Hand-over after the visit to a regional molecular-biology lab group

They need a 96-well gradient PCR thermal cycler for the open bench. Their shared machines are booked all day and they want one per team. We would plan on 4,000 a year. It belongs in the middle of the market: sound and easy to live with, but price counts.

**Ware**
- 0.2 ml polypropylene tubes in strips of eight, or an unskirted plate: 12 x 8 at 9 mm, cone 17 degrees included.
- With caps or film the ware stands 21 to 22.5 mm high.
- Every cap needs at least 1.5 N on it, and nothing may condense underneath. What touches the caps must reach 105 °C within four minutes.
- People also run a single strip, which must come out usable.

**Heat**
- Samples from 4 to 99 °C in a room of up to 28 °C.
- Peak heating of 3 °C/s or better.
- A gradient of up to 20 °C over the eight rows.

**Use**
- One hand opens and shuts it, with no more than 30 N.
- The lid opens to 80 degrees or more and stays where it is left.
- Gloved users set runs on a touch screen of at least 5 inches and save to a USB type A stick.
- A spilt plate (about 20 ml) must stay where it can be wiped up. Cleaning is with 70% ethanol.

**Place and power**
- At most 300 mm wide, 520 mm deep and 260 mm high, lid shut. At most 10 kg, as one person carries it.
- 100 to 240 V through a C14 inlet, 800 W at most.
- IEC 61010-1 applies.

The maker is a normal instrument firm: assembly and test in house, some machining and sheet work, and regular suppliers for castings, mouldings, extrusions, turned parts, springs, rubber, circuit boards, plating and catalogue electrics.

# The design

**What 96 caps and 3 °C/s amount to**

At 1.5 N each, 96 caps need 144 N, held while the ware varies by 1.5 mm in height. That load has to be made by a hand giving 30 N. Heating and cooling to 4 °C in a 28 °C room call for Peltier modules; a heater with a fan can't go below room temperature. The gradient needs at least two zones.

**Stack in the middle, supply beneath**

The block, modules and finned sink form one stack in the middle. The 124 x 225 x 41 mm supply lies flat under it, the main board and screen sit in the nose, and a 92 mm fan draws air through the fins and out at the back. Putting the supply flat and crosswise behind the stack would add 124 mm to a body of 471 mm, and 595 mm breaks the 520 mm limit. Stood on edge there, it would block the exhaust.

**A block with little metal in it**

The block is 6061-T6: 96 tubes of 6.4 mm outside diameter on a 3 mm base. It holds about 47 cm³, or 127 g, so 114 J/K. A solid plate 12 mm thick with the same wells would store about 277 J/K.

Six 35 mm modules lie in two rows of three. Each row in series is 3.3 ohm, so 24 V drives 7.3 A and the two rows take 350 W. While the modules still pump heat upward, all of that reaches the block: 350 / 114 = 3.1 °C/s, with the pumped heat on top. The solid plate would get 1.3 °C/s from the same power. Each row has its own bridge and thermistor, and different set points make the gradient.

**Clamping through the modules**

Graphite foil needs pressure. With screws only round the rim, the 3 mm base would span about 80 mm under 0.8 MPa: 0.8 x 80² / 8 / 1.5 = 427 MPa, which is past the alloy's yield. So the modules have centre holes, and a screw on disc springs pulls 960 N through each one into a blind thread in the block. No hole passes through to the wells.

**Pressing the caps**

A 6 mm aluminium platen with a 96 W film heater hangs on four shoulder screws and springs. Wire of 1.2 mm, 8 mm outside, 12 active coils: 70,000 x 1.2⁴ / (8 x 6.8³ x 12) = 4.8 N/mm. At 24.5 mm long, from 35 free, that is 50 N each. I allow 1 mm for latch play and frame sag, which leaves about 180 N.

Eight tubes alone would take that load too. A loose ring therefore stands round the wells, with posts ending 1.1 mm below the caps of a 21.8 mm tube, so the tubes can give only that far.

**Shutting 200 N with one hand**

With plain snap catches the user pushes the lid's lip directly: 200 x 96.5 / 229.5 = 84 N, far over 30. A screw-down knob gives the force but takes several turns each time. I choose a U-shaped handle that turns two steel hooks under rollers on the chassis. Its lip is 122 mm ahead of the pivot and swings 50 degrees. The hook's flank falls away 0.2 mm past centre, so the load holds the handle down. While the lid is open, a catch keeps the handle raised so that the hooks pass the rollers; the right-hand strike releases it just before the lid is shut.

The load runs through steel, aluminium and the modules' ceramic: platen springs, lid frame, handle shaft, hooks, rollers, strikes, bridge, sink, modules, block and back to the tubes. Only about 20 N of it reaches the hinge, and through that the upper shell. The lid's foam gasket presses on the plastic deck besides.

The lid frame is a channel of 2 mm galvanised steel. With 100 N a side acting 35 mm in from the flanges, its web sees 3,500 N mm on 70 mm³, or 50 MPa, and sags about 0.5 mm at the springs. In 1.5 mm sheet it would sag 1.25 mm, and each millimetre costs 19 N.

**A lid that stays put**

Two torsion springs on a 6 mm hinge rod carry most of the lid's weight. Disc springs squeeze bronze washers with 255 N: on two faces at 4.8 mm mean radius with friction 0.2, that is 0.5 N m of brake. The frame's tails stop the lid at 93 degrees.

**Wet above, mains below**

The deck is a basin 23 mm deep. Foam seals close the gaps round the block and under the deck, and silicone plugs close the deck's screw wells. Each strike passes its slot with 0.6 mm to spare all round, and 20 ml in a latch pocket of 15 x 87 mm stands 15 mm deep over that gap, which is 150 Pa. So a 4 mm foam seal is glued under each slot, with an opening 0.8 mm a side smaller than the strike. With the strike 0.4 mm off centre, 0.4 of the foam's 3.8 mm is still squeezed, about a tenth, and it presses with thousands of pascals. Below, a hood covers the supply's mains terminals, the case and chassis are earthed, and the inlet carries a fuse and a two-pole switch. Thermal fuses of 128 °C in the block and another on the platen act whatever the sensors read.

**How the pieces are made**

- At 4,000 a year the free-form shells, lid cover, handle, plinths, duct and hood pay for injection moulds, in flame-retardant PC-ABS. This asks for even walls, draft and cored bosses.
- Pieces near the heat are glass-filled: PBT for the inner lid, hinge block and ring, PPS for the retainer.
- Tray, bridge, bracket and lid frame are lasered and bent, with clinch nuts where sheet takes a thread.
- The sink is extruded, so its fins (6.5 mm pitch, 42 mm high) keep gaps that a die can bear. The block is milled from plate.
- Bought: modules, 24 V 600 W supply, fan, inlet, 5.7 inch touch screen, heater, sensors, disc springs and fasteners.

**Order of assembly**

1. Fit supply, board, fan, inlet and hood to the tray, then the bridge with its duct.
2. Build the stack on its sink and hang it in the bridge by the sink's ears. Lay on the deck seal.
3. Glue the strike seals under the loose upper shell, fit screen and finished lid to it, lower it and drive the deck screws with the lid open.
4. Drop the strikes, with their rollers on, through the deck's slots and the seals under them, and screw them to the bridge from the sides. The lower shell, plinths and feet follow.

**Check against the brief**

- Size: met, about 260 x 471 x 230 mm of 300 x 520 x 260. Mass: met, 8.5 of 10 kg.
- Ware: met for strips, with 12 x 8 wells of 17 degrees at 9 mm and platen travel for 21 to 22.5 mm. Unskirted plates have room once the ring is lifted out, but are to be tested. Full skirts and low-profile ware don't fit.
- Cap load: 1.5 N on every cap isn't shown. At 21 mm ware, 8.7 mm x 4.8 x 4 = 167 N, or 1.7 N a cap on average. Such caps stand only 0.3 mm above the ring's posts, so how the load spreads is to be tested. Springs 14% weak would use up the margin: their tolerance and relaxation in the heat have to be worked out, and the wire thickened if need be.
- Single strip: to be tested; the posts limit the squeeze but don't prevent it.
- Lid at 105 °C and no condensation: to be tested. The platen stores 151 J/K, so 80 °C takes 126 s before losses.
- 4 to 99 °C, ramp and gradient: to be tested. I estimate that 4 °C holds in a room of up to 31 °C.
- Hand force: to be tested, estimated peak 17 N.
- Lid angle: met, 93 degrees for the 80 asked. Staying where it is left: to be tested.
- Screen and USB: met, 5.7 inch (at least 5) and type A. Gloved use: to be tested.
- Spill: 20 ml are held in the basin, whose foam seals are squeezed by about a third, and by the sum above in the latch pockets beside it. Wiping between the wells and in the pockets is to be tested, and so are the strike seals before release, with 20 ml poured into the pockets.
- Ethanol on the mouldings: to be tested.
- Power: met on 100 to 240 V, with 800 W allowed: the supply's full 600 W are about 706 W at the inlet if it is 85% efficient. The peak is 456 W for modules at a reversal, 96 W for the lid, 11 W for the fan and 2.5 W for the screen, about 565 W. Whether the main board and the spread of the modules' resistance fit in the other 35 W is still to be calculated.
- IEC 61010-1: to be tested. Price: not costed.

Three more weak spots stay open. The lid's stop bears only 11 mm from the hinge axis, so a backward shove on the raised handle is multiplied about 16 times. The hinge block's buttresses must be calculated for that, and they and the tails enlarged if too weak. A blown block fuse means changing the whole stack, which the labs have yet to be asked about. The rear three deck screws need an angle driver.

design.py (build123d, millimetres) builds the pieces and their assembly, and ends with product, the parts list, where each made piece names the folder of its shop programs. Its other words: bodies: what moves as one, the first standing still; joins: how the copies of a body hold; joints: a tree, each at 0 in the pose drawn; after: joints that move first; holds_by: the pair that keeps a setting, or hand, or load; loose: taken away before the rest moves; stops: copies that meet at the end of a range; followers: pushed along until they touch; springs: their two ends; order: each copy with the way it comes from, and how far; show: about six seconds of the product at work; pushed: stays until it is moved on; yearly: how many are made in a year; spec: the ratings, loads, sizes and flows of such a product; harnesses: wires and cables with their ends, holds and runs, cut to length. Part 1 of 3:

FILE: design.py
"""96-well gradient PCR thermal cycler."""
import math
from functools import cache

from build123d import *


# Housing. A plan is (half width, nose, tail, corner radius, side radius); a side line is a row of (y, z).
WALL, THIN, GAP, FOOT_H = 3, 2.5, 0.8, 3
ROOT_R, SHUT_OFF = 0.6, 3.5  # radius at ribs and screw seats, lean of edges where the mould shuts on itself
BELT, SOLE, BROW = (132.5, -236, 239, 16, 1700), (119, -221, 232.5, 14, 3300), (111, -227, 170, 7, 1700)
WAIST_Y, NOSE_R, TAIL_R = 30, 400, 2500
SOLE_Z, BELT_Z, BELT_DRAFT, SKY = 14, 40, 1.5, 260
SEAM = ((-300, 38), (-236, 47), (-200, 58), (-112, 94), (-5, 128), (120, 157), (300, 174))
CREASE = ((-240, 67), (-205, 75), (-141, 105), (-54, 142), (36, 170), (116, 192), (175, 204))
FACE, ROOF = (-260, 47), ((-86, 225), (55, 230), (260, 223))
CROWN_R, KNEE_R, HOOD_R, FLARE_Y = 800, 75, 12, 112
SCREEN = Plane((0, -171.4, 127.8), (1, 0, 0), (0, -math.sin(math.radians(46)), math.cos(math.radians(46))))
WINDOW, BEVEL, BEVEL_DEPTH, LAND = (117, 89), (143, 105), 7, 1.2
LAMP, LAMP_SLOT, LAMP_Z = (66, -129.5), (15, 2.5), 170
USB, USB_MOUTH, USB_BACK = (60, 57.5), (29, 12.5), -217
LOUVRE_TOE, LOUVRE_SLOPE, LOUVRE_STEP, LOUVRES, LOUVRE_END, RECESS = -82, 20, 31, 9, 212, 2.5
RIBS_Y, JAMB_X, SILL_Z = (-140, -65, 0, 55, 110, 165), 92.6, 32
FRONT_PLINTH, REAR_PLINTH = (117.5, -215, -104, 11, 3300), (116, 128, 230, 11, 3300)
FEET = [(x, y) for x in (-88, 88) for y in (-178, 205)]
PLINTH_SCREWS = [(x, y) for x in (-45, 45) for y in (-135, 190)]
FLOOR_SCREWS = [(x, y) for x in (-70, 70) for y in (-135, 185)]
NOSE_SCREWS, NOSE_Z = [(-88, -198), (88, -198)], 82
HATCH, HATCH_W = (-12, -184), 40  # under the clock cell
PILOT, CLEAR, COARSE, BOSS, NUT_D = 2.4, 3.4, 4, 6.4, 4.2  # for 2.9 thread-forming screws, M3 and M3 clinch nuts

# Deck
SEAT_Z, DECK_Z, BLOCK_Y = 190, 167, 10
BASIN, DECK_WINDOW = (176, 158), (135, 101)
POCKET_X, POCKET_Y, POCKET, POCKET_Z = 98.5, -6, (16, 88), 161.5
PLUGS, PLUG_D, PLUG_H = [(x, BLOCK_Y + y) for x in (-60, 0, 60) for y in (-71, 71)], 9, 6

# Lid and handle
HINGE, HINGE_R, CHEEK_R, BARREL_R, RIM_X, RIM_Y = (106.5, 212), 17.5, 13.3, 1450, 109, -40
PIVOT, PIVOT_R = (-1, 206), 13
OPEN, RAISE = 93, 50  # swings of lid and handle
TONGUE = (97.4, -63, 200, 7, 1700)
LIP_Y, HANDLE_TOP = -123, ((-140, 204), (-123, 212.5), (-100, 220.5), (-60, 226), (-10, 229), (30, 230))
ARCH_R, ARCH_Z, ARCH_TILT = 400, 205.5, 20
# Inside the lid
SHEET, ROD_D, GROOVE_D, CLIP_T = 1.5, 6, 5, 0.7
FRAME_X, FRAME_Y, FRAME_Z, FRAME_T, TAIL_L = 93, (-30, 84), HINGE[1] + 2.6, 2, 13.5
KNUCKLES, HINGE_BASE = ((30.5, 55.5), (71.5, 90.5)), (212, 26)
HINGE_SCREWS = [(x, y) for x in (-101, 101) for y in (96.5, 111.5)]
CABLE_HOLE, CABLE_D = (0, 101), 13
FRAME_SCREWS = [(x, y) for x in (-66, 66) for y in (-12, 74)]
INNER_SCREWS, INNER_Z, INNER_TOP = [(-86, -43), (86, -43), (-101, 77), (101, 77)], SEAT_Z + 1, 208
TUB, TUB_T, TUB_WINDOW, GASKET, GASKET_T, GASKET_GAP = (160, 126), 2.2, (136, 104), ((157, 123), (145, 111)), 6, 4.4
HOOK_X, HOOK_T, STRIKE_R, PAST_CENTRE, STOP_R, STOP_AT = 98.7, 2, 29, 0.2, 22, 85
ROLLER_D, ROLLER_BORE, ROLLER_L, AXLE_L = 10, 4.2, 4.7, 5
CATCH_X, CATCH_T, CATCH_DROP, CATCH_EYE, EYE_D, PIN_R, PIN_D, PIN_GRIP = 95.5, 3, 22, (23, 3.3), 1.5, 18, 3, 0.02
CATCH_WIRE, CATCH_COIL_R, CATCH_PITCH, CATCH_TURNS, CATCH_LEG, CATCH_PRELOAD = 0.5, 3.7, 0.52, 3, 26, 50
SPACER_D, BRAKE_D, BRAKE_T, BRAKE_L = 10, 13, 0.5, 3.8
HANDLE_SCREWS, TAB_Z = [(x, y) for x in (-86, 86) for y in (-65, -77)], 195
LINER_SCREWS, LINER_Z = [(-55, -76), (55, -76)], 207
PLATEN, PLATEN_Z, PLATEN_TRAVEL = (124, 84, 6), 184.1, 3.5  # the latch's play and the frame's sag take 1 of the travel
GUIDES, GUIDE_D, GUIDE_L = [(x, BLOCK_Y + y) for x in (-57, 57) for y in (-22, 22)], 4, 30
SPRING_D, SPRING_WIRE, SPRING_FREE, SPRING_L = 8, 1.2, 35, FRAME_Z - PLATEN_Z - PLATEN[2]
COIL_R, COIL_WIRE, COIL_PITCH, COIL_TURNS, COIL_LEGS, COIL_DIP, COIL_PRELOAD, COILS_X = 4.3, 1.6, 1.7, 11, (16, 34), 6.4, 135, (28, -9)

# Thermal stack. Wells: 0.2 ml tube hole, cone of 17 degrees, at pitch 9.
PITCH, COLUMNS, ROWS = 9, 12, 8
MOUTH, WELL_DEPTH, WELL_CONE, WELL_D, WELL_H = 5.6, 10, 17, 6.4, 9
BLOCK, SENSOR_SLOT = (124, 86, 3), (2, 1.8, 23)
FUSE, FUSE_D, FUSE_L, FUSE_BED, FUSE_LEADS = (36, 39.5), 4, 11, 1, 19
CLAMP_BOSS, CLAMP_DEPTH, CLAMP_SEAT, CLAMP_ROOM, CLAMP_WASHER, CLAMP_SPRING = 8.5, 5.8, 10.5, 10, 0.8, 4.7
SINK_Z, FOIL_T, MODULE, MODULE_T, MODULE_BORE, LEADS, LEAD_PADS_Y = 156, 0.2, 35, 3.6, 5, 30, 45
MODULES = [(x * PITCH, y * PITCH) for y in (-2, 2) for x in (-4, 0, 4)]  # a screw on disc springs clamps each through its middle with 960 N, 0.8 MPa
BLOCK_Z = SINK_Z + MODULE_T + 2 * FOIL_T
SINK, SINK_BASE, EAR_T, FINS, FIN_PITCH, FIN_T, FIN_H = (180, 120), 12, 6, 20, 6.5, 2, 42
SINK_SCREWS = [(x, y) for x in (-85.5, 85.5) for y in (-48, 48)]
RETAINER_SCREWS = [(x, y) for x in (-75, 75) for y in (-28, 28)]
PCB, BLOCK_BOARD, BLOCK_BOARD_WINDOW, BOARD_TAB = 1.6, (164, 118), (125, 85), (30, 40, 12)
WIRE_PADS, SENSOR_LEAD = [(-44.5, -66), (36.7, -66), (-24, -66), (13.2, -66), (-16.8, -66)], 44.7
SEAL_T, SEAL_GAP, BOARD_SEAL = 2, 1.4, ((135, 101), (127, 94))
BLOCK_SEAL_T, BLOCK_SEAL_GAP, BLOCK_SEAL = 3, 2, ((123, 85), (112, 76))
DECK_SEAL_T, DECK_SEAL_GAP, DECK_SEAL = 4, 2.8, ((143, 109), (134, 100))
TUBE_L, TUBE_SEAT, TUBE_WALL, STRIPS_X, CAP_SQUEEZE = 21.8, 9.7, 0.25, (-31.5, 31.5), 1.1

# Chassis and electrics
TRAY_Z, TRAY_X, TRAY_NOSE, PANEL_Y, PANEL_TOP, SIDES_Y, TOP_Z = 25.5, 93, -209, 221, 172, (-72, 190), SINK_Z - EAR_T
FLOOR_Z, LINTEL_Y, PANEL_X, EDGE_BREAK = TRAY_Z + SHEET, 230.3, TRAY_X - 3, 0.3
SIDE_SCREWS, PANEL_SCREWS = [(y, 36) for y in (-58, 60, 176)], [(-60, 160), (60, 160)]
STRIKE_T, STRIKE_W, STRIKE_TOP, STUD_D, STRIKE_SCREWS = 3, 18, 7, 4, [(PIVOT[0], z) for z in (120, 106)]
STRIKE_Z, WALL_X = PIVOT[1] - STRIKE_R, TRAY_X + SHEET
STRIKE_SEAL_T, STRIKE_SEAL_RIM, STRIKE_SEAL_GRIP = 4, 3, 0.8  # thickness, reach beyond the strike, and squeeze on each side
DUCT_SCREWS, DUCT_X = [(-74, -59), (74, -59), (-62, 170), (62, 170)], 67
DUCT_EARS = [((s * x, y), size) for x, y, size in ((72.5, -53.5, (15, 21)), (58, 170, (23, 28))) for s in (-1, 1)]
FAN, FAN_T, FAN_PITCH, FAN_Z = 92, 25, 82.5, 102
FAN_SCREWS = [(x, FAN_Z + z) for x in (-FAN_PITCH / 2, FAN_PITCH / 2) for z in (-FAN_PITCH / 2, FAN_PITCH / 2)]
GUARD_SLOT, GUARD = 5, [(FAN_Z + z, round(2 * math.sqrt(44 ** 2 - z ** 2))) for k in range(-5, 6) for z in [7.5 * k]]  # width, and each slot's height and length
INLET, INLET_CUT, EARTH, GROMMET = (70, 112), (27.5, 47.5), (80, 198), (78, 112)
TIE_X, TIES_Y, WALL_TIES, TOP_TIE, LID_TIE_Y = 76, (150, 60, -40), [(15, 95), (-55, 95)], (64, 150), 74
SUPPLY, SUPPLY_Y, TERMINAL_PITCH = (124, 225, 41), 50, 9.5
SUPPLY_SCREWS = [(x, SUPPLY_Y + y) for x in (-25, 25) for y in (-75, 75)]
HOOD, HOOD_AT, HOOD_T, HOOD_SCREWS = (54, 50), (24.5, -65), 1.6, [(-5.3, -70), (-5.3, -83)]
MAIN_BOARD, MAIN_Y, STANDOFF_L, PEGS = (158, 122), -152, 25, [(-63, 32), (5.3, 41.5)]
MAIN_SCREWS, MAIN_Z = [(x, MAIN_Y + y) for x in (-74, 74) for y in (-51, 56)], FLOOR_Z + STANDOFF_L
DISPLAY, DISPLAY_SCREWS = (144, 104, 10), [(x, y) for x in (-40, 40) for y in (-35, 35)]
DISPLAY_BACK = -LAND - SEAL_GAP - DISPLAY[2]
BRACKET_ENDS = [SCREEN.from_local_coords((0, v, DISPLAY_BACK)) for v in (-55, 75)]
BRACKET_SCREWS = [(x, end.Y + y, end.Z) for x in (-36, 36) for end, y in zip(BRACKET_ENDS, (-11, 11))]

# The inlet's two-pole switch. Depths are taken from the rocker's pivot.
SWITCH, TILT, ROCKER_FOOT, TRUNNION_D = (0, 14, 2), 9, 3, 1.2
SWITCH_WELL, POLE_PITCH, TAB_PITCH, BARRIER_T = (19.2, 13, 20), 7, 8, 1.6
FULCRUM, BLADE, BLADE_TILT, CONTACT_X, LUG_PITCH, LUG_H = 15, (17, 4, 0.6), 12, 7.5, 7.3, 5.5
STEM_D, STEM_L, PLUNGER_D, PLUNGER_L, PLUNGER_TRAVEL = 4.6, 12, 3, 7, 0.8
CLICK_D, CLICK_WIRE, CLICK_FREE, CLICK_L = 2.8, 0.3, 12, 8
PLUNGER_Z = (BLADE[2] + PLUNGER_D / 2 - FULCRUM * math.cos(math.radians(BLADE_TILT))) / math.cos(math.radians(TILT + BLADE_TILT))
CLICK_Z, POLES = PLUNGER_Z + PLUNGER_L - PLUNGER_D / 2, [(0, s * POLE_PITCH / 2) for s in (-1, 1)]
LOW, HIGH = (Align.CENTER, Align.CENTER, Align.MIN), (Align.CENTER, Align.CENTER, Align.MAX)


def tan(degrees):
    return math.tan(math.radians(degrees))


def polar(radius, degrees):
    """(y, z) from a pivot, at an angle from straight down toward the tail."""
    return radius * math.sin(math.radians(degrees)), -radius * math.cos(math.radians(degrees))


def height(line, y):
    """The height of a smooth side line at y."""
    return Edge.make_spline([Vector(*p) for p in line], parameters=[p[0] for p in line]).geom_adaptor().Value(y).Y()


def drafted(face, z0, z1, angle=1, true_at=None):
    """A prism from z0 to z1 that narrows toward z1; it has the face's size at z0, or at true_at."""
    way = math.copysign(1, z1 - z0)
    prism = Solid.extrude(face.moved(Pos(0, 0, z0)), (0, 0, z1 - z0))
    sides = [f for f in prism.faces() if abs(f.normal_at().Z) < 0.1]
    return prism.draft(sides, Plane((0, 0, z0 if true_at is None else true_at), z_dir=(0, 0, way)), angle)


def pad(at, size, radius, z0, z1, angle=1, true_at=None):
    with BuildSketch() as outline:
        with Locations(at):
            RectangleRounded(*size, radius)
    return drafted(outline.face(), z0, z1, angle, true_at)


def peg(at, d, z0, z1, angle=0.6):
    """A boss or a core pin, d across at its free end z0, that widens toward z1."""
    return Solid.make_cone(d / 2, d / 2 + abs(z1 - z0) * tan(angle), abs(z1 - z0), Plane((*at[:2], z0), z_dir=(0, 0, z1 - z0)))


def pilot(at, mouth, end):
    """A cored hole for a thread-forming screw."""
    return peg(at, PILOT + 0.05 - 2 * abs(end - mouth) * tan(0.55), end, mouth, 0.55)


def rod(at, d, z0, z1):
    return Solid.make_cylinder(d / 2, z1 - z0, Plane((*at[:2], z0)))


def corners(shape, way=1):
    """The sharp inside corners of a shape, or with way -1 its sharp outside edges."""
    normals = {}
    for face in shape.faces():
        for edge in face.edges():
            normals.setdefault(edge, []).append(face.normal_at(edge @ 0.5))
    return ShapeList(edge for edge, n in normals.items() if way * n[-1].cross(n[0]).dot(edge % 0.5) > 0.7)


def rounded(solid, radius, end=0):
    """A prism with the edges of its lower end rounded, or with end -1 those of its upper end."""
    return solid.fillet(radius, solid.edges().group_by(Axis.Z)[end])


def across(face, x0=-170, x1=170):
    """A side outline (y, z), drawn from x0 to x1."""
    return Solid.extrude(Plane.YZ.offset(x0) * face, (x1 - x0, 0, 0))


def outline(*points):
    return Face(Wire.make_polygon(points))


def grown(size, by):
    return size[0] + 2 * by, size[1] + 2 * by


def bent(points, t=SHEET):
    """The section of a sheet that lies left of a line of corners; all bends have an inside radius of t."""
    left = [Vector(a[1] - b[1], b[0] - a[0]).normalized() for a, b in zip(points, points[1:])]
    with BuildSketch() as section:
        with BuildLine():
            for skin_at in (0, t):
                start = left[0] * skin_at + points[0]
                for corner, a, b in zip(points[1:], left, left[1:]):
                    reach = 2 * t if a.cross(b).Z > 0 else -t
                    centre = (a + b) * reach / (1 + a.dot(b)) + corner
                    bend = ThreePointArc(*(centre - n * (reach - skin_at) for n in (a, (a + b).normalized(), b)))
                    Line(start, bend @ 0)
                    start = bend @ 1
                Line(start, left[-1] * skin_at + points[-1])
            for k in (0, -1):
                Line(points[k], left[k] * t + points[k])
        make_face()
    return section.face()


def plan(half, nose, tail, corner, side, inset=0):
    """A barrel-shaped outline, seen from above."""
    with BuildSketch() as barrel:
        with Locations((0, nose + NOSE_R)):
            Circle(NOSE_R - inset)
            Rectangle(2 * NOSE_R, NOSE_R, align=(Align.CENTER, Align.MIN))
        for place, radius in ((Location((half - side, WAIST_Y), 90), side), (Location((side - half, WAIST_Y), 90), side), (Pos(0, tail - TAIL_R), TAIL_R)):
            with Locations(place):
                Circle(radius - inset, mode=Mode.INTERSECT)
        fillet(barrel.vertices(), max(corner - inset, 2))
    return barrel.face()


def ring(face, lift):
    """Points along each edge of a plan, anticlockwise from the nose, each moved by lift."""
    rows = [e.positions([k / n for k in range(n + 1)]) for e in face.edges() for n in [32 if e.length > 280 else 6]]
    rows = [row if row[0].cross(row[-1]).Z > 0 else row[::-1] for row in rows]
    rows.sort(key=lambda row: (math.degrees(math.atan2(row[len(row) // 2].X, -row[len(row) // 2].Y)) + 5) % 360)
    return [[Vector(lift(p)) for p in row] for row in rows]


def level(rows, z):
    return [[Vector(p.X, p.Y, z) for p in row] for row in rows]


def between(low, high, t):
    return [[p + (q - p) * t for p, q in zip(a, b)] for a, b in zip(low, high)]


def skin(*rings):
    """A solid ruled from ring to ring."""
    return Solid.make_loft([Wire([Edge.make_spline(row, parameters=list(range(len(row)))) for row in rows]) for rows in rings], ruled=True)


def top_z(x, y):
    """The height of the sloping face or the roof."""
    drop, slope = x * x / (2 * CROWN_R), (ROOF[0][1] - FACE[1]) / (ROOF[0][0] - FACE[0])
    face, roof = FACE[1] + slope * (y - FACE[0]) - drop * math.hypot(1, slope), height(ROOF, y) - drop
    return -8 * math.log(math.exp(-face / 8) + math.exp(-roof / 8))


@cache
def crown(inset):
    """The air over the sloping face and the roof."""
    with BuildPart() as air:
        with BuildLine() as path:
            Line(FACE, ROOF[0])
            ThreePointArc(*ROOF)
            fillet(path.vertices().sort_by(Axis.X)[1], KNEE_R)
        with BuildSketch(Plane((0, *FACE), (1, 0, 0), (0, FACE[0] - ROOF[0][0], FACE[1] - ROOF[0][1]))):
            Rectangle(290, 400)
            with Locations((0, -CROWN_R)):
                Circle(CROWN_R - inset, mode=Mode.SUBTRACT)
        sweep(path=Plane.YZ * path.wire())
    return air.part


@cache
def flanks(inset):
    """The air over the bevel from the belt's crease to the top edge; the bevel flares out behind the lid."""
    low = ring(plan(BELT[0] - 3, BELT[1] + 1, BROW[2], *BELT[3:], 1.15 * inset), lambda p: (p.X, p.Y, height(CREASE, p.Y)))
    high = ring(plan(*BROW, 1.15 * inset), lambda p: (p.X, p.Y, top_z(p.X, p.Y)))
    low, high = ([[p + (math.copysign(max(p.Y - FLARE_Y - inset, 0) ** 3 / 1500, p.X), 0, 0) for p in row] for row in between(low, high, t)] for t in (-0.3, 1.3))
    return Solid.make_box(600, 420, SKY - 10, Plane((-300, -266, 5))) - skin(level(low, 0), low, high, level(high, SKY))


def belt(inset):
    return drafted(plan(*BELT, inset), 10, 238, BELT_DRAFT, BELT_Z)


@cache
def body(inset):
    """The one form that upper shell and lid are cut from."""
    with BuildPart() as form:
        add(belt(inset))
        add(crown(inset), mode=Mode.SUBTRACT)
        fillet([e for e in form.edges().filter_by(GeomType.BSPLINE) if abs((e @ 0.5).Z - top_z((e @ 0.5).X, (e @ 0.5).Y)) < 9], HOOD_R - inset)
        add(flanks(inset), mode=Mode.SUBTRACT)
    return form.part


def under_seam(lift):
    with BuildSketch() as side:
        with BuildLine():
            seam = Spline([(y, z + lift) for y, z in SEAM])
            Polyline(seam @ 1, (SEAM[-1][0], -60), (SEAM[0][0], -60), seam @ 0)
        make_face()
    return across(side.face(), -200, 200)


def over_rims(inset):
    """The room over the two rims that rise toward the hinge, grown by inset."""
    z, y, cheek, lean = SEAT_Z - inset, HINGE[0], CHEEK_R + GAP + inset, (SKY - HINGE[1]) * tan(2)
    with BuildSketch() as side:
        with BuildLine():
            rise = TangentArc((-70, z), (-150, z + 11), tangent=(-1, 0))
            tail = CenterArc(HINGE, cheek, -87, 85)
            Polyline(rise @ 0, (RIM_Y, z), tail @ 0)
            Polyline(rise @ 1, (-150, SKY), (y + cheek + lean, SKY), tail @ 1)
        make_face()
    return across(side.face())


def lid_seat(inset, floor):
    with BuildSketch() as seat:
        with Locations((0, HINGE[0] + HINGE_R + GAP - BARREL_R)):
            Circle(BARREL_R + inset)
        with Locations((0, -55)):
            Rectangle(2 * (RIM_X + inset), 300, align=(Align.CENTER, Align.MIN), mode=Mode.INTERSECT)
    return drafted(seat.face(), SKY, floor, 3, HINGE[1])


@cache
def over_seat(inset):
    """The room that lid and handle take, grown by inset: a flat seat between the rims."""
    return over_rims(inset) + lid_seat(inset, SEAT_Z - inset)


def screen_bevel():
    def rim(size, z):
        corners = [Vector(x * size[0] / 2, y * size[1] / 2) for x, y in ((-1, -1), (1, -1), (1, 1), (-1, 1), (-1, -1))]
        return [[SCREEN.from_local_coords((p.X, p.Y, z(p.X))) for p in (a + (b - a) * k / 4 for k in range(5))] for a, b in zip(corners, corners[1:])]
    inner, outer = rim(WINDOW, lambda x: 0), rim(BEVEL, lambda x: BEVEL_DEPTH - x * x / (2 * CROWN_R))
    return skin(inner, between(inner, outer, 1.3), rim(grown(BEVEL, 30), lambda x: 40))


def screen_land():
    """The window's short edge, which runs along the pull."""
    return Solid.extrude(Pos(0, 0, 0.5) * SCREEN.location * Face.make_rect(*grown(WINDOW, -0.1)), (0, 0, -0.5 - LAND / SCREEN.z_dir.Z))


def usb_window():
    return Plane.XZ * pad(USB, USB_MOUTH, 1.5, 290, 220, 1, true_at=226)


def deck_holes():
    """Openings that the outside of the upper shell's mould forms."""
    return [*(rounded(pad((x, POCKET_Y), POCKET, 3, SEAT_Z + 5, POCKET_Z, 1, SEAT_Z), THIN / 2) for x in (-POCKET_X, POCKET_X)),
            *(rounded(peg(at, PLUG_D - 0.3, TOP_Z + THIN, DECK_Z + 1, 0.6), ROOT_R) for at in PLUGS)]


def basin(inset):
    return rounded(pad((0, BLOCK_Y), grown(BASIN, inset), 14 + inset, SEAT_Z + 9, DECK_Z - inset, 1.5, DECK_Z), WALL / 2 + inset)


@cache
def upper_form(inset):
    seat = lid_seat(inset, SEAT_Z - inset)
    return body(inset) - over_rims(inset) - seat.fillet(THIN / 2, seat.edges()) - basin(inset)


def upper_hollow():
    """The inside of the upper shell."""
    z = SEAT_Z - WALL
    with BuildPart() as coves:  # round the inner corners under the rims
        add((over_rims(WALL) + lid_seat(WALL, DECK_Z)) & across(outline((RIM_Y + 10, 0), (HINGE[0], 0), HINGE, (RIM_Y + 10, HINGE[1]))))
        fillet(corners(coves.part), WALL / 2)
        split(bisect_by=Plane.XY.offset(z))
    with BuildPart() as hollow:
        add(body(WALL) - over_rims(WALL))
        rims = corners(hollow.part, -1).filter_by_position(Axis.Y, -100, HINGE[0]).filter_by_position(Axis.Z, DECK_Z, SKY)
        fillet(rims + hollow.faces().sort_by_distance(SCREEN.origin)[0].edges(), WALL / 2)
        add(lid_seat(WALL, z), mode=Mode.SUBTRACT)
        fillet(corners(hollow.part, -1).sort_by(Axis.Z)[-1], WALL / 2)
        add(coves.part, mode=Mode.SUBTRACT)
        add([basin(WALL), *(peg(at, PLUG_D + 4, TOP_Z, DECK_Z - 1, 1) for at in PLUGS),
             *(rounded(pad((s * POCKET_X, POCKET_Y), grown(POCKET, 2), 5, SEAT_Z - 1, POCKET_Z - THIN), 1.5 * THIN) for s in (-1, 1))], mode=Mode.SUBTRACT)
        fillet(corners(hollow.part, -1).filter_by_position(Axis.X, -RIM_X, RIM_X).filter_by_position(Axis.Z, TOP_Z + 1, z + 1), THIN / 2)
        add([pad((s * (FRAME_X + 2.5), 78.5), (1.5, 85), 0.3, SEAT_Z - 1, DECK_Z, 0.55, DECK_Z) for s in (-1, 1)], mode=Mode.SUBTRACT)  # ribs under the hinge
        fillet([e for e in corners(hollow.part, -1) if abs(e.center().X) < POCKET_X and DECK_Z + 1 < e.center().Z < z + 1], ROOT_R)
        with BuildSketch(SCREEN.offset(-LAND)):
            Rectangle(*grown(WINDOW, 4))
        with BuildSketch(SCREEN.offset(BEVEL_DEPTH - 1)):
            Rectangle(BEVEL[0] + 22, BEVEL[1] + 14)
        loft(mode=Mode.SUBTRACT)
        add([peg(at, BOSS, at[2], at[2] + 25) for at in BRACKET_SCREWS] + [peg(at, BOSS, NOSE_Z, 110) for at in NOSE_SCREWS], mode=Mode.SUBTRACT)
        fillet([e for e in corners(hollow.part, -1) if e.is_closed], ROOT_R)
    return hollow.part


def make_upper_shell():
    with BuildPart() as shell:
        add(upper_form(0))
        add([upper_hollow(), under_seam(0.2)], mode=Mode.SUBTRACT)
        add([screen_bevel(), screen_land(), usb_window(), *deck_holes()], mode=Mode.SUBTRACT)
        add([pilot(at, at[2], min(top_z(*at[:2]) - 6, SEAT_Z - 2)) for at in BRACKET_SCREWS] + [pilot(at, NOSE_Z, top_z(*at) - 6) for at in NOSE_SCREWS], mode=Mode.SUBTRACT)
        add([rod(at, CLEAR, TOP_Z - 1, DECK_Z) for at in PLUGS] + [rod(at, CLEAR, SEAT_Z - 5, SEAT_Z + 3) for at in HINGE_SCREWS], mode=Mode.SUBTRACT)
        add([pad((s * (WALL_X + STRIKE_T / 2), PIVOT[0]), grown((STRIKE_T, STRIKE_W), 0.6), 0.5, POCKET_Z - 4, POCKET_Z + 1, 1, POCKET_Z) for s in (-1, 1)], mode=Mode.SUBTRACT)
        with BuildSketch(Plane.XY.offset(DECK_Z - WALL - 2)):
            with Locations((0, BLOCK_Y)):
                RectangleRounded(*DECK_WINDOW, 5)
            with Locations(LAMP):
                Rectangle(*LAMP_SLOT)
            with Locations(CABLE_HOLE):
                Circle(CABLE_D / 2 + 1)
        extrude(amount=30, mode=Mode.SUBTRACT)
    return shell.part


def hull(inset, floor):
    """The lower shell's plain form, from the sole out to the belt."""
    def to_seam(p):
        z = height(SEAM, p.Y) + 1.5
        lean = (z - BELT_Z) * tan(BELT_DRAFT)
        return p.X * (1 - lean / BELT[0]), p.Y * (1 - lean / BELT[2]), z
    seam = ring(plan(*BELT, inset), to_seam)
    return skin(ring(plan(*SOLE, inset), lambda p: (p.X, p.Y, floor)), seam, level(seam, SKY))


def louvre_z(y, k=0):
    return SOLE_Z + (y - LOUVRE_TOE - k * LOUVRE_STEP) * tan(LOUVRE_SLOPE)


@cache
def lower_form(inset):
    """The hull, with the louvred field sunk into it."""
    field = across(outline((-150, louvre_z(-150) + inset), (300, louvre_z(300) + inset), (300, -20), (-150, -20)))
    return hull(inset, SOLE_Z + inset) - (field - hull(inset + RECESS, SOLE_Z - 2))


def louvre_slots(side):
    with BuildSketch() as slots:
        for k in range(LOUVRES):
            start, end = (Vector(y, louvre_z(y, k + 0.35)) for y in (LOUVRE_TOE + (k + 1.05) * LOUVRE_STEP, LOUVRE_END))
            SlotCenterPoint((start + end) / 2, end, 4)
    return [Plane.YZ * drafted(face, side * 140, side * 95, 1, side * 115) for face in slots.faces()]


def rear_notch():
    """Bares the chassis' rear panel."""
    return Solid.extrude(Plane.XZ.offset(-PANEL_Y + 3) * outline((-84, 46), (84, 46), (93, 200), (-93, 200)), (0, 60, 0))


def lower_ribs(places):
    """They tie the slats, and their tips line up the two shells."""
    ribs = []
    for y in places:
        top = height(SEAM, y) + 5
        ends = ((SOLE[0] - (y - WAIST_Y) ** 2 / (2 * SOLE[4]) - 11, SOLE_Z + 2, 0.5 + (top - SOLE_Z) * tan(0.55)), (BELT[0] - (y - WAIST_Y) ** 2 / (2 * BELT[4]) - 11, top, 0.5))
        ribs += [Solid.extrude(outline(*((s * x, y + k * w, z) for k in (-1, 1) for x, z, w in ends[::k])), (s * 10, 0, 0)) for s in (-1, 1)]
    return ribs


def panel_ribs():
    """Two jambs and a sill that close the shell round the rear panel."""
    jambs = [pad((s * JAMB_X, PANEL_Y + 8), (1, 22), 0.3, SOLE_Z + 2, PANEL_TOP, 0.55, PANEL_TOP) for s in (-1, 1)]
    sill = pad((0, PANEL_Y + 1.4), (2 * JAMB_X, 1.5), 0.3, SOLE_Z + 2, SILL_Z, 0.55, SILL_Z)
    return sill + jambs


def screw_wells():
    """(place, seat) of the screws that go in from below the lower shell."""
    return [(at, TRAY_Z) for at in FLOOR_SCREWS] + [(at, NOSE_Z) for at in NOSE_SCREWS]


def make_lower_shell():
    with BuildPart() as hollow:
        add(lower_form(WALL))
        fillet(corners(hollow.part, -1).filter_by_position(Axis.Z, 0, SEAT_Z), WALL / 2)
        add([*lower_ribs(RIBS_Y[:2]), panel_ribs()], mode=Mode.SUBTRACT)  # the ribs that stand on unbroken wall
        fillet(corners(hollow.part, -1).filter_by_position(Axis.Z, 0, SEAT_Z), ROOT_R)
    with BuildPart() as shell:
        add(lower_form(0) & under_seam(-0.2))
        add(hollow.part, mode=Mode.SUBTRACT)
        add([rear_notch(), *louvre_slots(-1), *louvre_slots(1), pad(HATCH, (HATCH_W, HATCH_W), 5, SOLE_Z - 1, SOLE_Z + 5)], mode=Mode.SUBTRACT)
        add(Part(lower_ribs(RIBS_Y)) & ((lower_form(WALL / 2) & under_seam(-0.2)) + (belt(WALL + 0.3) - under_seam(-4))))
        add([peg(at, 11.5, z, SOLE_Z + 1, 1) for at, z in screw_wells()] + [peg(at, BOSS, TRAY_Z - 2, SOLE_Z + 1) for at in PLINTH_SCREWS])
        fillet([e for e in corners(shell.part) if e.is_closed], 2 * ROOT_R)
        add([rounded(peg(at, 7, z - THIN, SOLE_Z - 1, 1), ROOT_R, -1) for at, z in screw_wells()], mode=Mode.SUBTRACT)
        add([rod(at, COARSE, SOLE_Z, z + 1) for at, z in screw_wells()] + [rod(at, PILOT, SOLE_Z - 1, TRAY_Z) for at in PLINTH_SCREWS], mode=Mode.SUBTRACT)
    return shell.part


def plinth(shape):
    screws = [at for at in PLINTH_SCREWS if shape[1] < at[1] < shape[2]]
    with BuildPart() as tray:
        add(drafted(plan(*shape), SOLE_Z, FOOT_H, 5))
        fillet(tray.edges().group_by(Axis.Z)[0], 1.5)
        add(drafted(plan(*shape, THIN), SOLE_Z, FOOT_H + THIN, 5), mode=Mode.SUBTRACT)
        add([peg(at, 11.5, SOLE_Z, FOOT_H + 1, 1) for at in screws])
        fillet(corners(tray.part), THIN / 2)
        add([rounded(peg(at, 7, SOLE_Z - THIN, 0, 1), ROOT_R, -1) for at in screws] + [rod(at, CLEAR, 0, SOLE_Z) for at in screws], mode=Mode.SUBTRACT)
    return tray.part


def make_front_plinth():
    return plinth(FRONT_PLINTH)


def make_rear_plinth():
    return plinth(REAR_PLINTH)


def behind_nose():
    return drafted(plan(*BELT, WALL + 0.15), 10, 100, BELT_DRAFT, BELT_Z)


def usb_hollow():
    return Plane.XZ * pad(USB, grown(USB_MOUTH, -0.2), 1.5, 245, 1.5 - USB_BACK, 2, 228)


def make_usb_recess():
    with BuildPart() as cup:
        add(Plane.XZ * pad(USB, grown(USB_MOUTH, 1.6), 3, 240, -USB_BACK, 2, 226))
        add(behind_nose(), mode=Mode.INTERSECT)
        add(usb_hollow(), mode=Mode.SUBTRACT)
        with Locations((USB[0], USB_BACK, USB[1])):
            Box(14, 4, 6.5, mode=Mode.SUBTRACT)  # passes a USB type A plug, 12 x 4.5
    return cup.part


def make_light_pipe():
    with BuildPart() as pipe:
        add(drafted(Pos(LAMP) * Face.make_rect(*grown(LAMP_SLOT, -0.05)), LAMP_Z + 2.4, LAMP_Z + 12, 0.5))
        add(crown(0), mode=Mode.SUBTRACT)
        with Locations((LAMP[0], LAMP[1] - LAMP_SLOT[1] / 2 + 0.05, LAMP_Z - 0.5)):  # cradle for the LED
            Box(LAMP_SLOT[0] - 0.1, 7, 2.9, align=(Align.CENTER, Align.MIN, Align.MIN))
        with Locations(Location((LAMP[0], LAMP[1] + 1.3, LAMP_Z - 0.5), (-90, 0, 0))):
            Cylinder(1.55, 6, align=LOW, mode=Mode.SUBTRACT)
    return pipe.part


def make_deck_plug():
    """Seals a screw's well in the deck."""
    with BuildPart() as plug:
        add(peg((0, 0), PLUG_D + 0.4, -PLUG_H, 0, 0.6))
        chamfer(plug.edges().group_by(Axis.Z)[0], 0.5)
        add(peg((0, 0), PLUG_D - 3.5, -2, -PLUG_H, 2), mode=Mode.SUBTRACT)
    return plug.part


def handle_end():
    """All that lies ahead of the handle's round rear ends."""
    with BuildSketch() as side:
        with BuildLine():
            end = CenterArc(PIVOT, PIVOT_R, -90, 145)
            Polyline(end @ 1, end @ 1 + end % 1 * 40, (-160, SKY), (-160, 170), end @ 0)
        make_face()
    return side.face()


def tail_form(inset):
    """All that the lid may take: it ends in a barrel about the hinge."""
    with BuildPart() as tail:
        with BuildSketch(Plane.XY.offset(HINGE[1]).shift_origin((0, *HINGE))):
            with Locations((0, HINGE_R - BARREL_R)):
                Circle(BARREL_R - inset)
            Rectangle(270, 30, align=(Align.CENTER, Align.MIN), mode=Mode.INTERSECT)
        revolve(axis=Axis((0, *HINGE), (1, 0, 0)))
        add(across(outline((-90, 170), (HINGE[0], 170), (HINGE[0], 240), (-90, 240))))
        if inset:  # open between its cheeks
            add(across(outline((HINGE[0] - 3, 170), (150, 170), (140, 252), HINGE, (HINGE[0] - 3, HINGE[1]))))
    return tail.part


@cache
def cover_form(inset):
    y, z = PIVOT[0] + PIVOT_R + GAP + inset, PIVOT[1]
    with BuildSketch() as arms:  # room for the handle's arms, with a notch that they rise into
        with Locations(PIVOT):
            Circle(PIVOT_R + GAP + inset)
        Polygon((-90, 170), (y - 3.2, 170), (y - 4, z), (y, z), (y + 0.5, z + 8 - inset / 2), (y + 40, z + 27 - inset / 2), (y + 40, SKY), (-90, SKY), align=None)
    with BuildPart() as form:
        add(body(inset))
        add(tail_form(inset), mode=Mode.INTERSECT)
        add(across(arms.face()) - drafted(plan(*TONGUE, inset), 160, SKY + 5, 1, SEAT_Z), mode=Mode.SUBTRACT)
    return form.part


def cover_slot():
    """Passes the handle's shaft and stop rod."""
    y, z = PIVOT
    return pad((0, y - 12), (2 * TONGUE[0] + 1, 36), 0.5, 180, z + 7, 4, z + 7)


def make_lid_cover():
    bosses = [(at, FRAME_Z + FRAME_T) for at in FRAME_SCREWS] + [(at, INNER_TOP) for at in INNER_SCREWS]
    with BuildPart() as hollow:
        add(cover_form(THIN))
        fillet(corners(hollow.part, -1).filter_by_position(Axis.Y, LIP_Y, HINGE[0] - 5).filter_by_position(Axis.Z, 175, SKY), THIN / 2)
        add([peg(at, BOSS, z, 235) for at, z in bosses], mode=Mode.SUBTRACT)
        fillet([e for e in corners(hollow.part, -1) if e.is_closed], ROOT_R)
    with BuildPart() as cover:
        add(cover_form(0) & over_seat(-GAP))
        add([hollow.part, cover_slot()], mode=Mode.SUBTRACT)
        add([pilot(at, z, top_z(*at) - 2.4) for at, z in bosses], mode=Mode.SUBTRACT)
    return cover.part


@cache
def handle_top(drop):
    """All that lies under the handle's top, which swells forward into a lip."""
    def section(x):
        line = [(y, z + (top_z(107, y) - z) * (x / 107) ** 2 - drop * (1 if y > -110 else 0.75)) for y in range(-140, 31, 10) for z in [height(HANDLE_TOP, y)]]
        points = [Vector(x, *p) for p in line]
        return Wire([Edge.make_spline(points, parameters=[p.Y for p in points]), *Wire.make_polygon([points[-1], (x, 30, 120), (x, -140, 120), points[0]], close=False).edges()])
    return Solid.make_loft([section(x) for x in (-128, 0, 128)])


def lip_plan(inset):
    return plan(140, LIP_Y, 60, 5, BELT[4], inset)


def handle_hollow(more=0):
    y, z = PIVOT[0], PIVOT[1] + PIVOT_R - THIN + more
    return (handle_top(WALL - more) - flanks(THIN - more)) & across(outline((-170, 170), (25, 170), (20, z), (y, z), (y - 18, 232), (-170, 232)))


def make_handle():
    bosses = [(at, TAB_Z + HOOK_T) for at in HANDLE_SCREWS] + [(at, LINER_Z) for at in LINER_SCREWS]
    with BuildPart() as hollow:
        add(handle_hollow())
        fillet(corners(hollow.part, -1).filter_by_position(Axis.Y, LIP_Y, PIVOT[0] + PIVOT_R).filter_by_position(Axis.Z, SEAT_Z, SKY), WALL / 2)
    with BuildPart() as handle:
        add(handle_top(0) - flanks(0))
        add(over_seat(-GAP), mode=Mode.INTERSECT)
        add(across(handle_end()), mode=Mode.INTERSECT)
        add(Solid.extrude(lip_plan(0), (0, 0, SKY)), mode=Mode.INTERSECT)
        add(hollow.part, mode=Mode.SUBTRACT)
        add(Solid.extrude(plan(TONGUE[0] + 0.5, TONGUE[1] - 0.9, *TONGUE[2:]), (0, 0, SKY)), mode=Mode.SUBTRACT)
        add(Part([peg(at, BOSS, z, 235) for at, z in bosses]) & handle_top(WALL / 2))
        fillet([e for e in corners(handle.part) if e.is_closed], ROOT_R)
        add([pilot(at, z, top_z(*at) - 3) for at, z in bosses], mode=Mode.SUBTRACT)
    return handle.part


def arch(inset):
    """The finger room under the liner, grown by inset."""
    way = Vector(0, 1, 0).rotate(Axis.X, -ARCH_TILT)
    axis = Vector(0, LIP_Y, ARCH_Z) - Vector(0, 0, ARCH_R).rotate(Axis.X, -ARCH_TILT) - way * 40
    return Solid.make_cylinder(ARCH_R + inset, 150, Plane(axis, (1, 0, 0), way))


def liner_hollow():
    return (drafted(lip_plan(2.8), 240, 180, 1, ARCH_Z) & over_seat(-GAP - 2)) - arch(2)


def make_grip_liner():
    with BuildPart() as liner:
        with BuildSketch() as shape:
            add(lip_plan(0.8))
            Polygon((-85, -130), (85, -130), (85, -95), (68, -68), (-68, -68), (-85, -95), align=None, mode=Mode.INTERSECT)
        add(drafted(shape.face(), 230, 180, 1, ARCH_Z))
        add(handle_top(WALL + 0.1), mode=Mode.INTERSECT)
        add(liner_hollow(), mode=Mode.SUBTRACT)
        add([peg(at, 11, LINER_Z, SEAT_Z, 1) for at in LINER_SCREWS])
        add(over_seat(-GAP), mode=Mode.INTERSECT)
        add([arch(0), *(peg(at, 7, LINER_Z - 2, 180, 1) for at in LINER_SCREWS), *(rod(at, CLEAR, 200, 210) for at in LINER_SCREWS)], mode=Mode.SUBTRACT)
    return liner.part


def inner_lid_tub(inset):
    """The hollow rim that hangs round the platen."""
    floor = DECK_Z + GASKET_GAP
    with BuildPart() as tub:
        add(rounded(pad((0, BLOCK_Y), grown(TUB, -inset), 15 - inset, INNER_Z + THIN + inset, floor + inset, 2, INNER_Z), TUB_T / 2))
        add(pad((0, BLOCK_Y), grown(TUB_WINDOW, inset), 6 + inset, floor - 5, 205, 13, floor), mode=Mode.SUBTRACT)
        fillet(tub.faces().sort_by(Axis.Z)[0].inner_wires().edges(), 1.5 * TUB_T - inset)
    return tub.part


def make_inner_lid():
    """Closes the lid from below and carries its gasket."""
    with BuildPart() as inner:
        with BuildSketch(Plane.XY.offset(INNER_Z)):
            add(plan(*TONGUE, THIN + 0.5))
            with Locations((0, 126)):
                RectangleRounded(2 * RIM_X - 3, 200, 4)
            with Locations((0, 86)):
                Rectangle(300, 200, align=(Align.CENTER, Align.MIN), mode=Mode.SUBTRACT)
            with Locations((0, BLOCK_Y)):
                RectangleRounded(*grown(TUB, -1), 14, mode=Mode.SUBTRACT)
        extrude(amount=THIN)
        add(inner_lid_tub(0))
        add([peg(at, 9.8, INNER_TOP, INNER_Z + 1, 1) for at in INNER_SCREWS])
        fillet(corners(inner.part).filter_by(Plane.XY), TUB_T / 2)
        add([inner_lid_tub(TUB_T), *(rounded(peg(at, 6.4, INNER_TOP - THIN, INNER_Z - 1, 1), 0.4, -1) for at in INNER_SCREWS), *(rod(at, CLEAR, INNER_Z, INNER_TOP) for at in INNER_SCREWS)], mode=Mode.SUBTRACT)
    return inner.part


def flat_seal(sizes, radius, t):
    """A frame of closed-cell foam at its free thickness."""
    with BuildPart() as seal:
        with BuildSketch():
            RectangleRounded(*sizes[0], radius)
            RectangleRounded(*sizes[1], max(radius - (sizes[0][0] - sizes[1][0]) / 2, 1), mode=Mode.SUBTRACT)
        extrude(amount=t)
    return seal.part


def make_lid_gasket():
    return flat_seal(GASKET, 12, GASKET_T)


def make_block_seal():
    return flat_seal(BLOCK_SEAL, 4, BLOCK_SEAL_T)


def make_board_seal():
    return flat_seal(BOARD_SEAL, 5, SEAL_T)


def make_deck_seal():
    return flat_seal(DECK_SEAL, 9, DECK_SEAL_T)


def make_screen_seal():
    return flat_seal((grown(WINDOW, 4.5), grown(WINDOW, 1)), 1.5, SEAL_T)


def knuckle(x0, x1, inset):
    y, z = HINGE
    with BuildSketch() as side:
        with BuildLine():
            top = CenterArc(HINGE, 6.5 - inset, 5, 160)
            Polyline(top @ 1, top @ 1 + top % 1 * (24.5 + inset), top @ 0 - top % 0 * (22.5 + inset), top @ 0)
        make_face()
    return across(side.face()) & drafted(outline((x0 + inset, y - 20), (x1 - inset, y - 20), (x1 - inset, y + 20), (x0 + inset, y + 20)), SEAT_Z - inset, z + 10, 1, z - 4.6)


def knuckles(inset):
    return [knuckle(*sorted((s * a, s * b)), inset) for a, b in KNUCKLES for s in (-1, 1)]


def make_hinge_block():
    """Four hollow knuckles on a strip that is screwed to the deck."""
    with BuildPart() as block:
        add(pad((0, HINGE[0] - 3.5), HINGE_BASE, 3, SEAT_Z, SEAT_Z + THIN))
        add(knuckles(0))
        fillet(corners(block.part), ROOT_R)
        add(pad((0, HINGE[0] + COIL_R + COIL_WIRE / 2 + 1.2), (64, 2.4), 0.5, SEAT_Z + 1, HINGE[1] - 11, 1, HINGE[1] - COIL_LEGS[0]))  # bears the springs' legs
        for side in (-1, 1):  # buttresses that the frame's tails stop against
            add(pad((side * (FRAME_X - 1.3), HINGE[0] - 5.5), (3.6, 5), 0.3, SEAT_Z + 1, HINGE[1] - 8, 1, HINGE[1]))
        add([peg(at, 7, SEAT_Z + 8, SEAT_Z + 1, 1) for at in HINGE_SCREWS])
        add([pad((math.copysign(FRAME_X + 2, x), y + 0.8 * (y < HINGE[0])), (12, 2.5), 0.3, SEAT_Z + 1, SEAT_Z + 7) for x, y in HINGE_SCREWS])  # tie the bosses to the knuckles
        add([hollow.solid().fillet(THIN / 2, corners(hollow, -1).filter_by_position(Axis.Z, SEAT_Z, SKY)) for hollow in knuckles(THIN)], mode=Mode.SUBTRACT)
        add([*(rod(at, PILOT, SEAT_Z, SEAT_Z + 9) for at in HINGE_SCREWS), rod(CABLE_HOLE, CABLE_D, SEAT_Z, SEAT_Z + 5)], mode=Mode.SUBTRACT)
        with Locations(Location((0, *HINGE), (0, 90, 0))):
            Cylinder(ROD_D / 2 + 0.1, 200, mode=Mode.SUBTRACT)
    return block.part


def make_lid_frame():
    """A steel channel that takes the platen's load to hinge and hooks."""
    top, (front, back), foot = FRAME_Z + FRAME_T, FRAME_Y, PIVOT[1] - 8
    stop = [Vector(reach * tan(1) - 3, -reach).rotate(Axis.Z, OPEN) + HINGE for reach in (6.5, TAIL_L)]
    with BuildPart() as frame:
        add(Solid.extrude(Plane.XZ.offset(-front) * bent([(FRAME_X, foot), (FRAME_X, top), (-FRAME_X, top), (-FRAME_X, foot)], FRAME_T), (0, back - front, 0)))
        with BuildSketch(Plane.YZ.offset(FRAME_X - FRAME_T), Plane.YZ.offset(-FRAME_X)):  # carries the hinge; its tail is the lid's stop
            y, z = HINGE
            Polygon((back - 1, foot), (y - 13, foot), (y - 9, z - 7), (y + 1, z - 7), *stop, (y + TAIL_L - 1, z + 4), (y + 2, z + 7), (back + 6, z + 7), (back + 2.5, z), (back - 1, z), align=None)
            with Locations(HINGE):
                Circle(ROD_D / 2 + 0.1, mode=Mode.SUBTRACT)
        extrude(amount=FRAME_T)
        add([rod(at, GUIDE_D + 0.4, FRAME_Z, top) for at in GUIDES] + [rod(at, CLEAR, FRAME_Z, top) for at in FRAME_SCREWS], mode=Mode.SUBTRACT)
        with BuildSketch(Plane.XY.offset(FRAME_Z)):  # a bridge for a cable tie
            with Locations((-4, LID_TIE_Y), (4, LID_TIE_Y)):
                SlotOverall(7, 3, rotation=90)
        extrude(amount=FRAME_T, mode=Mode.SUBTRACT)
        with BuildSketch(Plane.YZ):
            with Locations(PIVOT), Locations((0, 0), polar(STOP_R, -STOP_AT)):
                Circle(ROD_D / 2 + 0.1)
        extrude(amount=FRAME_X, both=True, mode=Mode.SUBTRACT)
    return frame.part


def make_right_hook():
    """Its flank runs under the roller and draws the lid down, then falls away past centre, so that the load holds the handle on its stop."""
    flank, x, low = STRIKE_R + ROLLER_D / 2, HOOK_X + HOOK_T, TAB_Z - PIVOT[1] + 2 * HOOK_T
    with BuildPart() as hook:
        with BuildSketch(Plane.YZ.offset(HOOK_X).shift_origin((HOOK_X, *PIVOT))):
            with BuildLine():
                dwell = ThreePointArc(polar(flank + PAST_CENTRE, -2), polar(flank + PAST_CENTRE / 2, 3), polar(flank, 8))
                ramp = Line(dwell @ 1, dwell @ 1 + dwell % 1 * 16)
                tip = JernArc(ramp @ 1, ramp % 1, 2, -150)
                back = ThreePointArc(tip @ 1, (0, -43), (-22, -38))
                throat = JernArc(dwell @ 0, -(dwell % 0), ROLLER_D / 2 + 0.7, -170)
                hub = CenterArc((0, 0), 8.5, -35, 125)
                Polyline(back @ 1, (-40, -13), (-48, low + 1), (-58, low + 1), (-58, low), (-82, low), (-82, -0.5), (-56, 8.5), hub @ 1)
                Polyline(throat @ 1, throat @ 1 + throat % 1 * 5.5, hub @ 0)
            make_face()
            Circle(ROD_D / 2 + 0.1, mode=Mode.SUBTRACT)
            with Locations((0, -PIN_R)):
                Circle((PIN_D - PIN_GRIP) / 2, mode=Mode.SUBTRACT)
            SlotArc(Edge.make_three_point_arc(*(polar(STOP_R, -STOP_AT + RAISE * k) for k in (0, 0.5, 1))), ROD_D + 0.2, mode=Mode.SUBTRACT)
        extrude(amount=HOOK_T)
        add(Solid.extrude(Plane.XZ.offset(58 - PIVOT[0]) * bent([(79, TAB_Z), (x, TAB_Z), (x, TAB_Z + 2 * HOOK_T + 1)], HOOK_T), (0, -24, 0)))
        add([rod(at, CLEAR, TAB_Z, TAB_Z + HOOK_T) for at in HANDLE_SCREWS], mode=Mode.SUBTRACT)
    return hook.part


def make_left_hook():
    return make_right_hook().mirror(Plane.YZ)

def make_strike():
    """Its roller stands at the origin, and its top lifts the catch."""
    holes = [(0, z - STRIKE_Z) for y, z in STRIKE_SCREWS]
    with BuildPart() as strike:
        with BuildSketch():
            with Locations((0, STRIKE_TOP)):
                RectangleRounded(STRIKE_W, 2 * STRIKE_TOP - holes[-1][1], 1.5, align=(Align.CENTER, Align.MAX))
            Circle(1.5, mode=Mode.SUBTRACT)
            with Locations(holes):
                Circle(CLEAR / 2, mode=Mode.SUBTRACT)
        extrude(amount=STRIKE_T)
    return strike.part


def make_strike_seal():
    """Foam under a strike's slot in the deck; the strike squeezes its way through."""
    with BuildPart() as seal:
        with BuildSketch():
            RectangleRounded(*grown((STRIKE_T, STRIKE_W), STRIKE_SEAL_RIM), 1.5)
            Rectangle(*grown((STRIKE_T, STRIKE_W), -STRIKE_SEAL_GRIP), mode=Mode.SUBTRACT)
        extrude(amount=STRIKE_SEAL_T)
    return seal.part


def make_roller():
    """Runs greased on its shoulder screw."""
    return tube(ROLLER_D, ROLLER_BORE, ROLLER_L)


STOP = [a + b for a, b in zip(PIVOT, polar(STOP_R, -STOP_AT))]
CATCH_REACH = Vector(polar(PIN_R, -RAISE)) - polar(STOP_R, -STOP_AT)
CATCH_AT = Plane((CATCH_X, *STOP), Vector(0, CATCH_REACH.X, CATCH_REACH.Y).rotate(Axis.X, CATCH_DROP), (1, 0, 0))


def make_catch():
    """Turns on the stop rod. Its tooth drops behind the hook's pin and locks the raised handle, until the strike lifts its foot 3.5 degrees before the lid is shut."""
    tooth, r = CATCH_REACH.length + PIN_D / 2 + 0.5, PIN_D / 2
    foot = CATCH_AT.to_local_coords(Vector(CATCH_X, PIVOT[0] + 5.5, STRIKE_Z + STRIKE_TOP + 2))
    with BuildPart() as catch:
        with BuildSketch():
            with BuildLine():
                hub, toe = CenterArc((0, 0), 6, 90, 220), CenterArc(foot, 2, 190, 210)
                Polyline(hub @ 1, (10, r), (tooth, r), (tooth, -r), (tooth + 2.5, -r), (24, 0.5), (29.5, -0.5), toe @ 0)
                Polyline(toe @ 1, (26, 6), hub @ 0)
            make_face()
            Circle(ROD_D / 2 + 0.1, mode=Mode.SUBTRACT)
            with Locations(CATCH_EYE):
                Circle(EYE_D / 2, mode=Mode.SUBTRACT)
        extrude(amount=CATCH_T)
    return catch.part


def leg_angle(centre, offset):
    """The direction from the catch's axis that passes offset under a centre."""
    return math.degrees(math.atan2(centre.Y, centre.X) - math.asin(offset / centre.length))


LEG_IN = leg_angle(CATCH_AT.to_local_coords(Vector(CATCH_X, *PIVOT)), CATCH_COIL_R + (SPACER_D + CATCH_WIRE) / 2)
LEG_OUT = leg_angle(Vector(CATCH_EYE), (EYE_D - CATCH_WIRE) / 2 - CATCH_COIL_R)
CATCH_WRAP, CATCH_ARM = 360 * CATCH_TURNS + 180 + LEG_OUT - LEG_IN, Vector(CATCH_EYE).rotate(Axis.Z, -LEG_OUT).X
CATCH_TIPS = Vector(CATCH_LEG, CATCH_COIL_R, -0.3 - CATCH_WRAP / 360 * CATCH_PITCH).rotate(Axis.Z, LEG_IN), Vector(CATCH_ARM, -CATCH_COIL_R, CATCH_T - 0.5).rotate(Axis.Z, LEG_OUT)


def make_catch_spring():
    """One leg lies under the spacer, the other hooks into the catch."""
    r, back = CATCH_WIRE / 2, CATCH_TIPS[0].Z
    with BuildPart() as spring:
        with Locations((0, 0, back - r)):
            add(tube(2 * (CATCH_COIL_R + r), 2 * (CATCH_COIL_R - r), CATCH_WIRE - back - 0.3))
        add(Solid.make_cylinder(r - 0.01, CATCH_LEG, Plane(CATCH_TIPS[0], z_dir=Vector(-1, 0).rotate(Axis.Z, LEG_IN))))
        with BuildLine() as arm:
            FilletPolyline([Vector(x, -CATCH_COIL_R, z).rotate(Axis.Z, LEG_OUT) for x, z in ((0, -0.3), (CATCH_ARM, -0.3), (CATCH_ARM, CATCH_TIPS[1].Z))], radius=0.6)
        with BuildSketch(Plane(arm.wire() @ 0, z_dir=arm.wire() % 0)):
            Circle(r - 0.01)
        sweep(path=arm.wire())
    return spring.part


ROD_CLIP, SHAFT_CLIP = FRAME_X + BRAKE_T, HOOK_X + HOOK_T + 0.2
BRAKE_X = KNUCKLES[1][0] - BRAKE_T - BRAKE_L
BRAKE_WASHERS, BRAKE_CLIP = (BRAKE_X - BRAKE_T, BRAKE_X + BRAKE_L, KNUCKLES[1][1], FRAME_X), BRAKE_X - BRAKE_T


def axle(clip, *more):
    """A rod with a groove for a DIN 6799 size 5 clip at each end, and short of each further place."""
    with BuildPart() as bar:
        Cylinder(ROD_D / 2, 2 * clip + 6)
        chamfer(bar.edges().filter_by(GeomType.CIRCLE), 0.5)
        with BuildSketch(*(Plane.XY.offset(z - 0.8) for z in (clip + 0.8, -clip, *more))):
            Circle(ROD_D)
            Circle(GROOVE_D / 2, mode=Mode.SUBTRACT)
        extrude(amount=0.8, mode=Mode.SUBTRACT)
    return bar.part


def make_hinge_rod():
    """Disc springs on its third clip squeeze a knuckle and the frame with 255 N, which brakes the lid with 0.5 N m."""
    return axle(ROD_CLIP, BRAKE_CLIP)


def make_handle_shaft():
    """One is the hooks' pivot; the other runs in their slots as the stop rod."""
    return axle(SHAFT_CLIP)


COIL_L = (COIL_TURNS + (90 + COIL_DIP) / 360) * COIL_PITCH
COIL_EXIT = Vector(-COIL_L, *polar(COIL_R, 180 + COIL_DIP))
COIL_TIPS = Vector(0, COIL_R, -COIL_LEGS[0]), COIL_EXIT + Vector(0, *polar(COIL_LEGS[1], 270 + COIL_DIP))


def make_hinge_spring():
    """Carries the lid's weight."""
    with BuildPart() as spring:
        with BuildSketch(Plane.YZ.offset(COIL_WIRE / 2)):
            Circle(COIL_R + COIL_WIRE / 2)
            Circle(COIL_R - COIL_WIRE / 2, mode=Mode.SUBTRACT)
        extrude(amount=-COIL_L - COIL_WIRE)
        for root, tip in zip((Vector(0, COIL_R, 0), COIL_EXIT), COIL_TIPS):
            add(Solid.make_cylinder(COIL_WIRE / 2 - 0.01, (tip - root).length, Plane(root, z_dir=tip - root)))
    return spring.part


def tube(outer, bore, length):
    with BuildPart() as sleeve:
        Cylinder(outer / 2, length, align=LOW)
        Hole(bore / 2)
    return sleeve.part


def make_platen_spring():
    """Presses the platen on the caps with 45 to 50 N."""
    return tube(SPRING_D, SPRING_D - 2 * SPRING_WIRE, SPRING_L)


def make_platen():
    """The heated plate that presses on the caps."""
    with BuildPart() as platen:
        with BuildSketch():
            RectangleRounded(*PLATEN[:2], 4)
            with Locations([(x, y - BLOCK_Y) for x, y in GUIDES]):
                Circle(1.5, mode=Mode.SUBTRACT)
        extrude(amount=PLATEN[2])
    return platen.part


def fuse_body():
    """A thermal fuse's case, where it is bedded in the block's underside."""
    with BuildPart() as case:
        with BuildSketch():
            SlotCenterToCenter(FUSE_L, FUSE_D)
            split(bisect_by=Plane.XZ)
        revolve(axis=Axis.X)
    return case.part.moved(Pos(*FUSE, FUSE_BED - FUSE_D / 2))
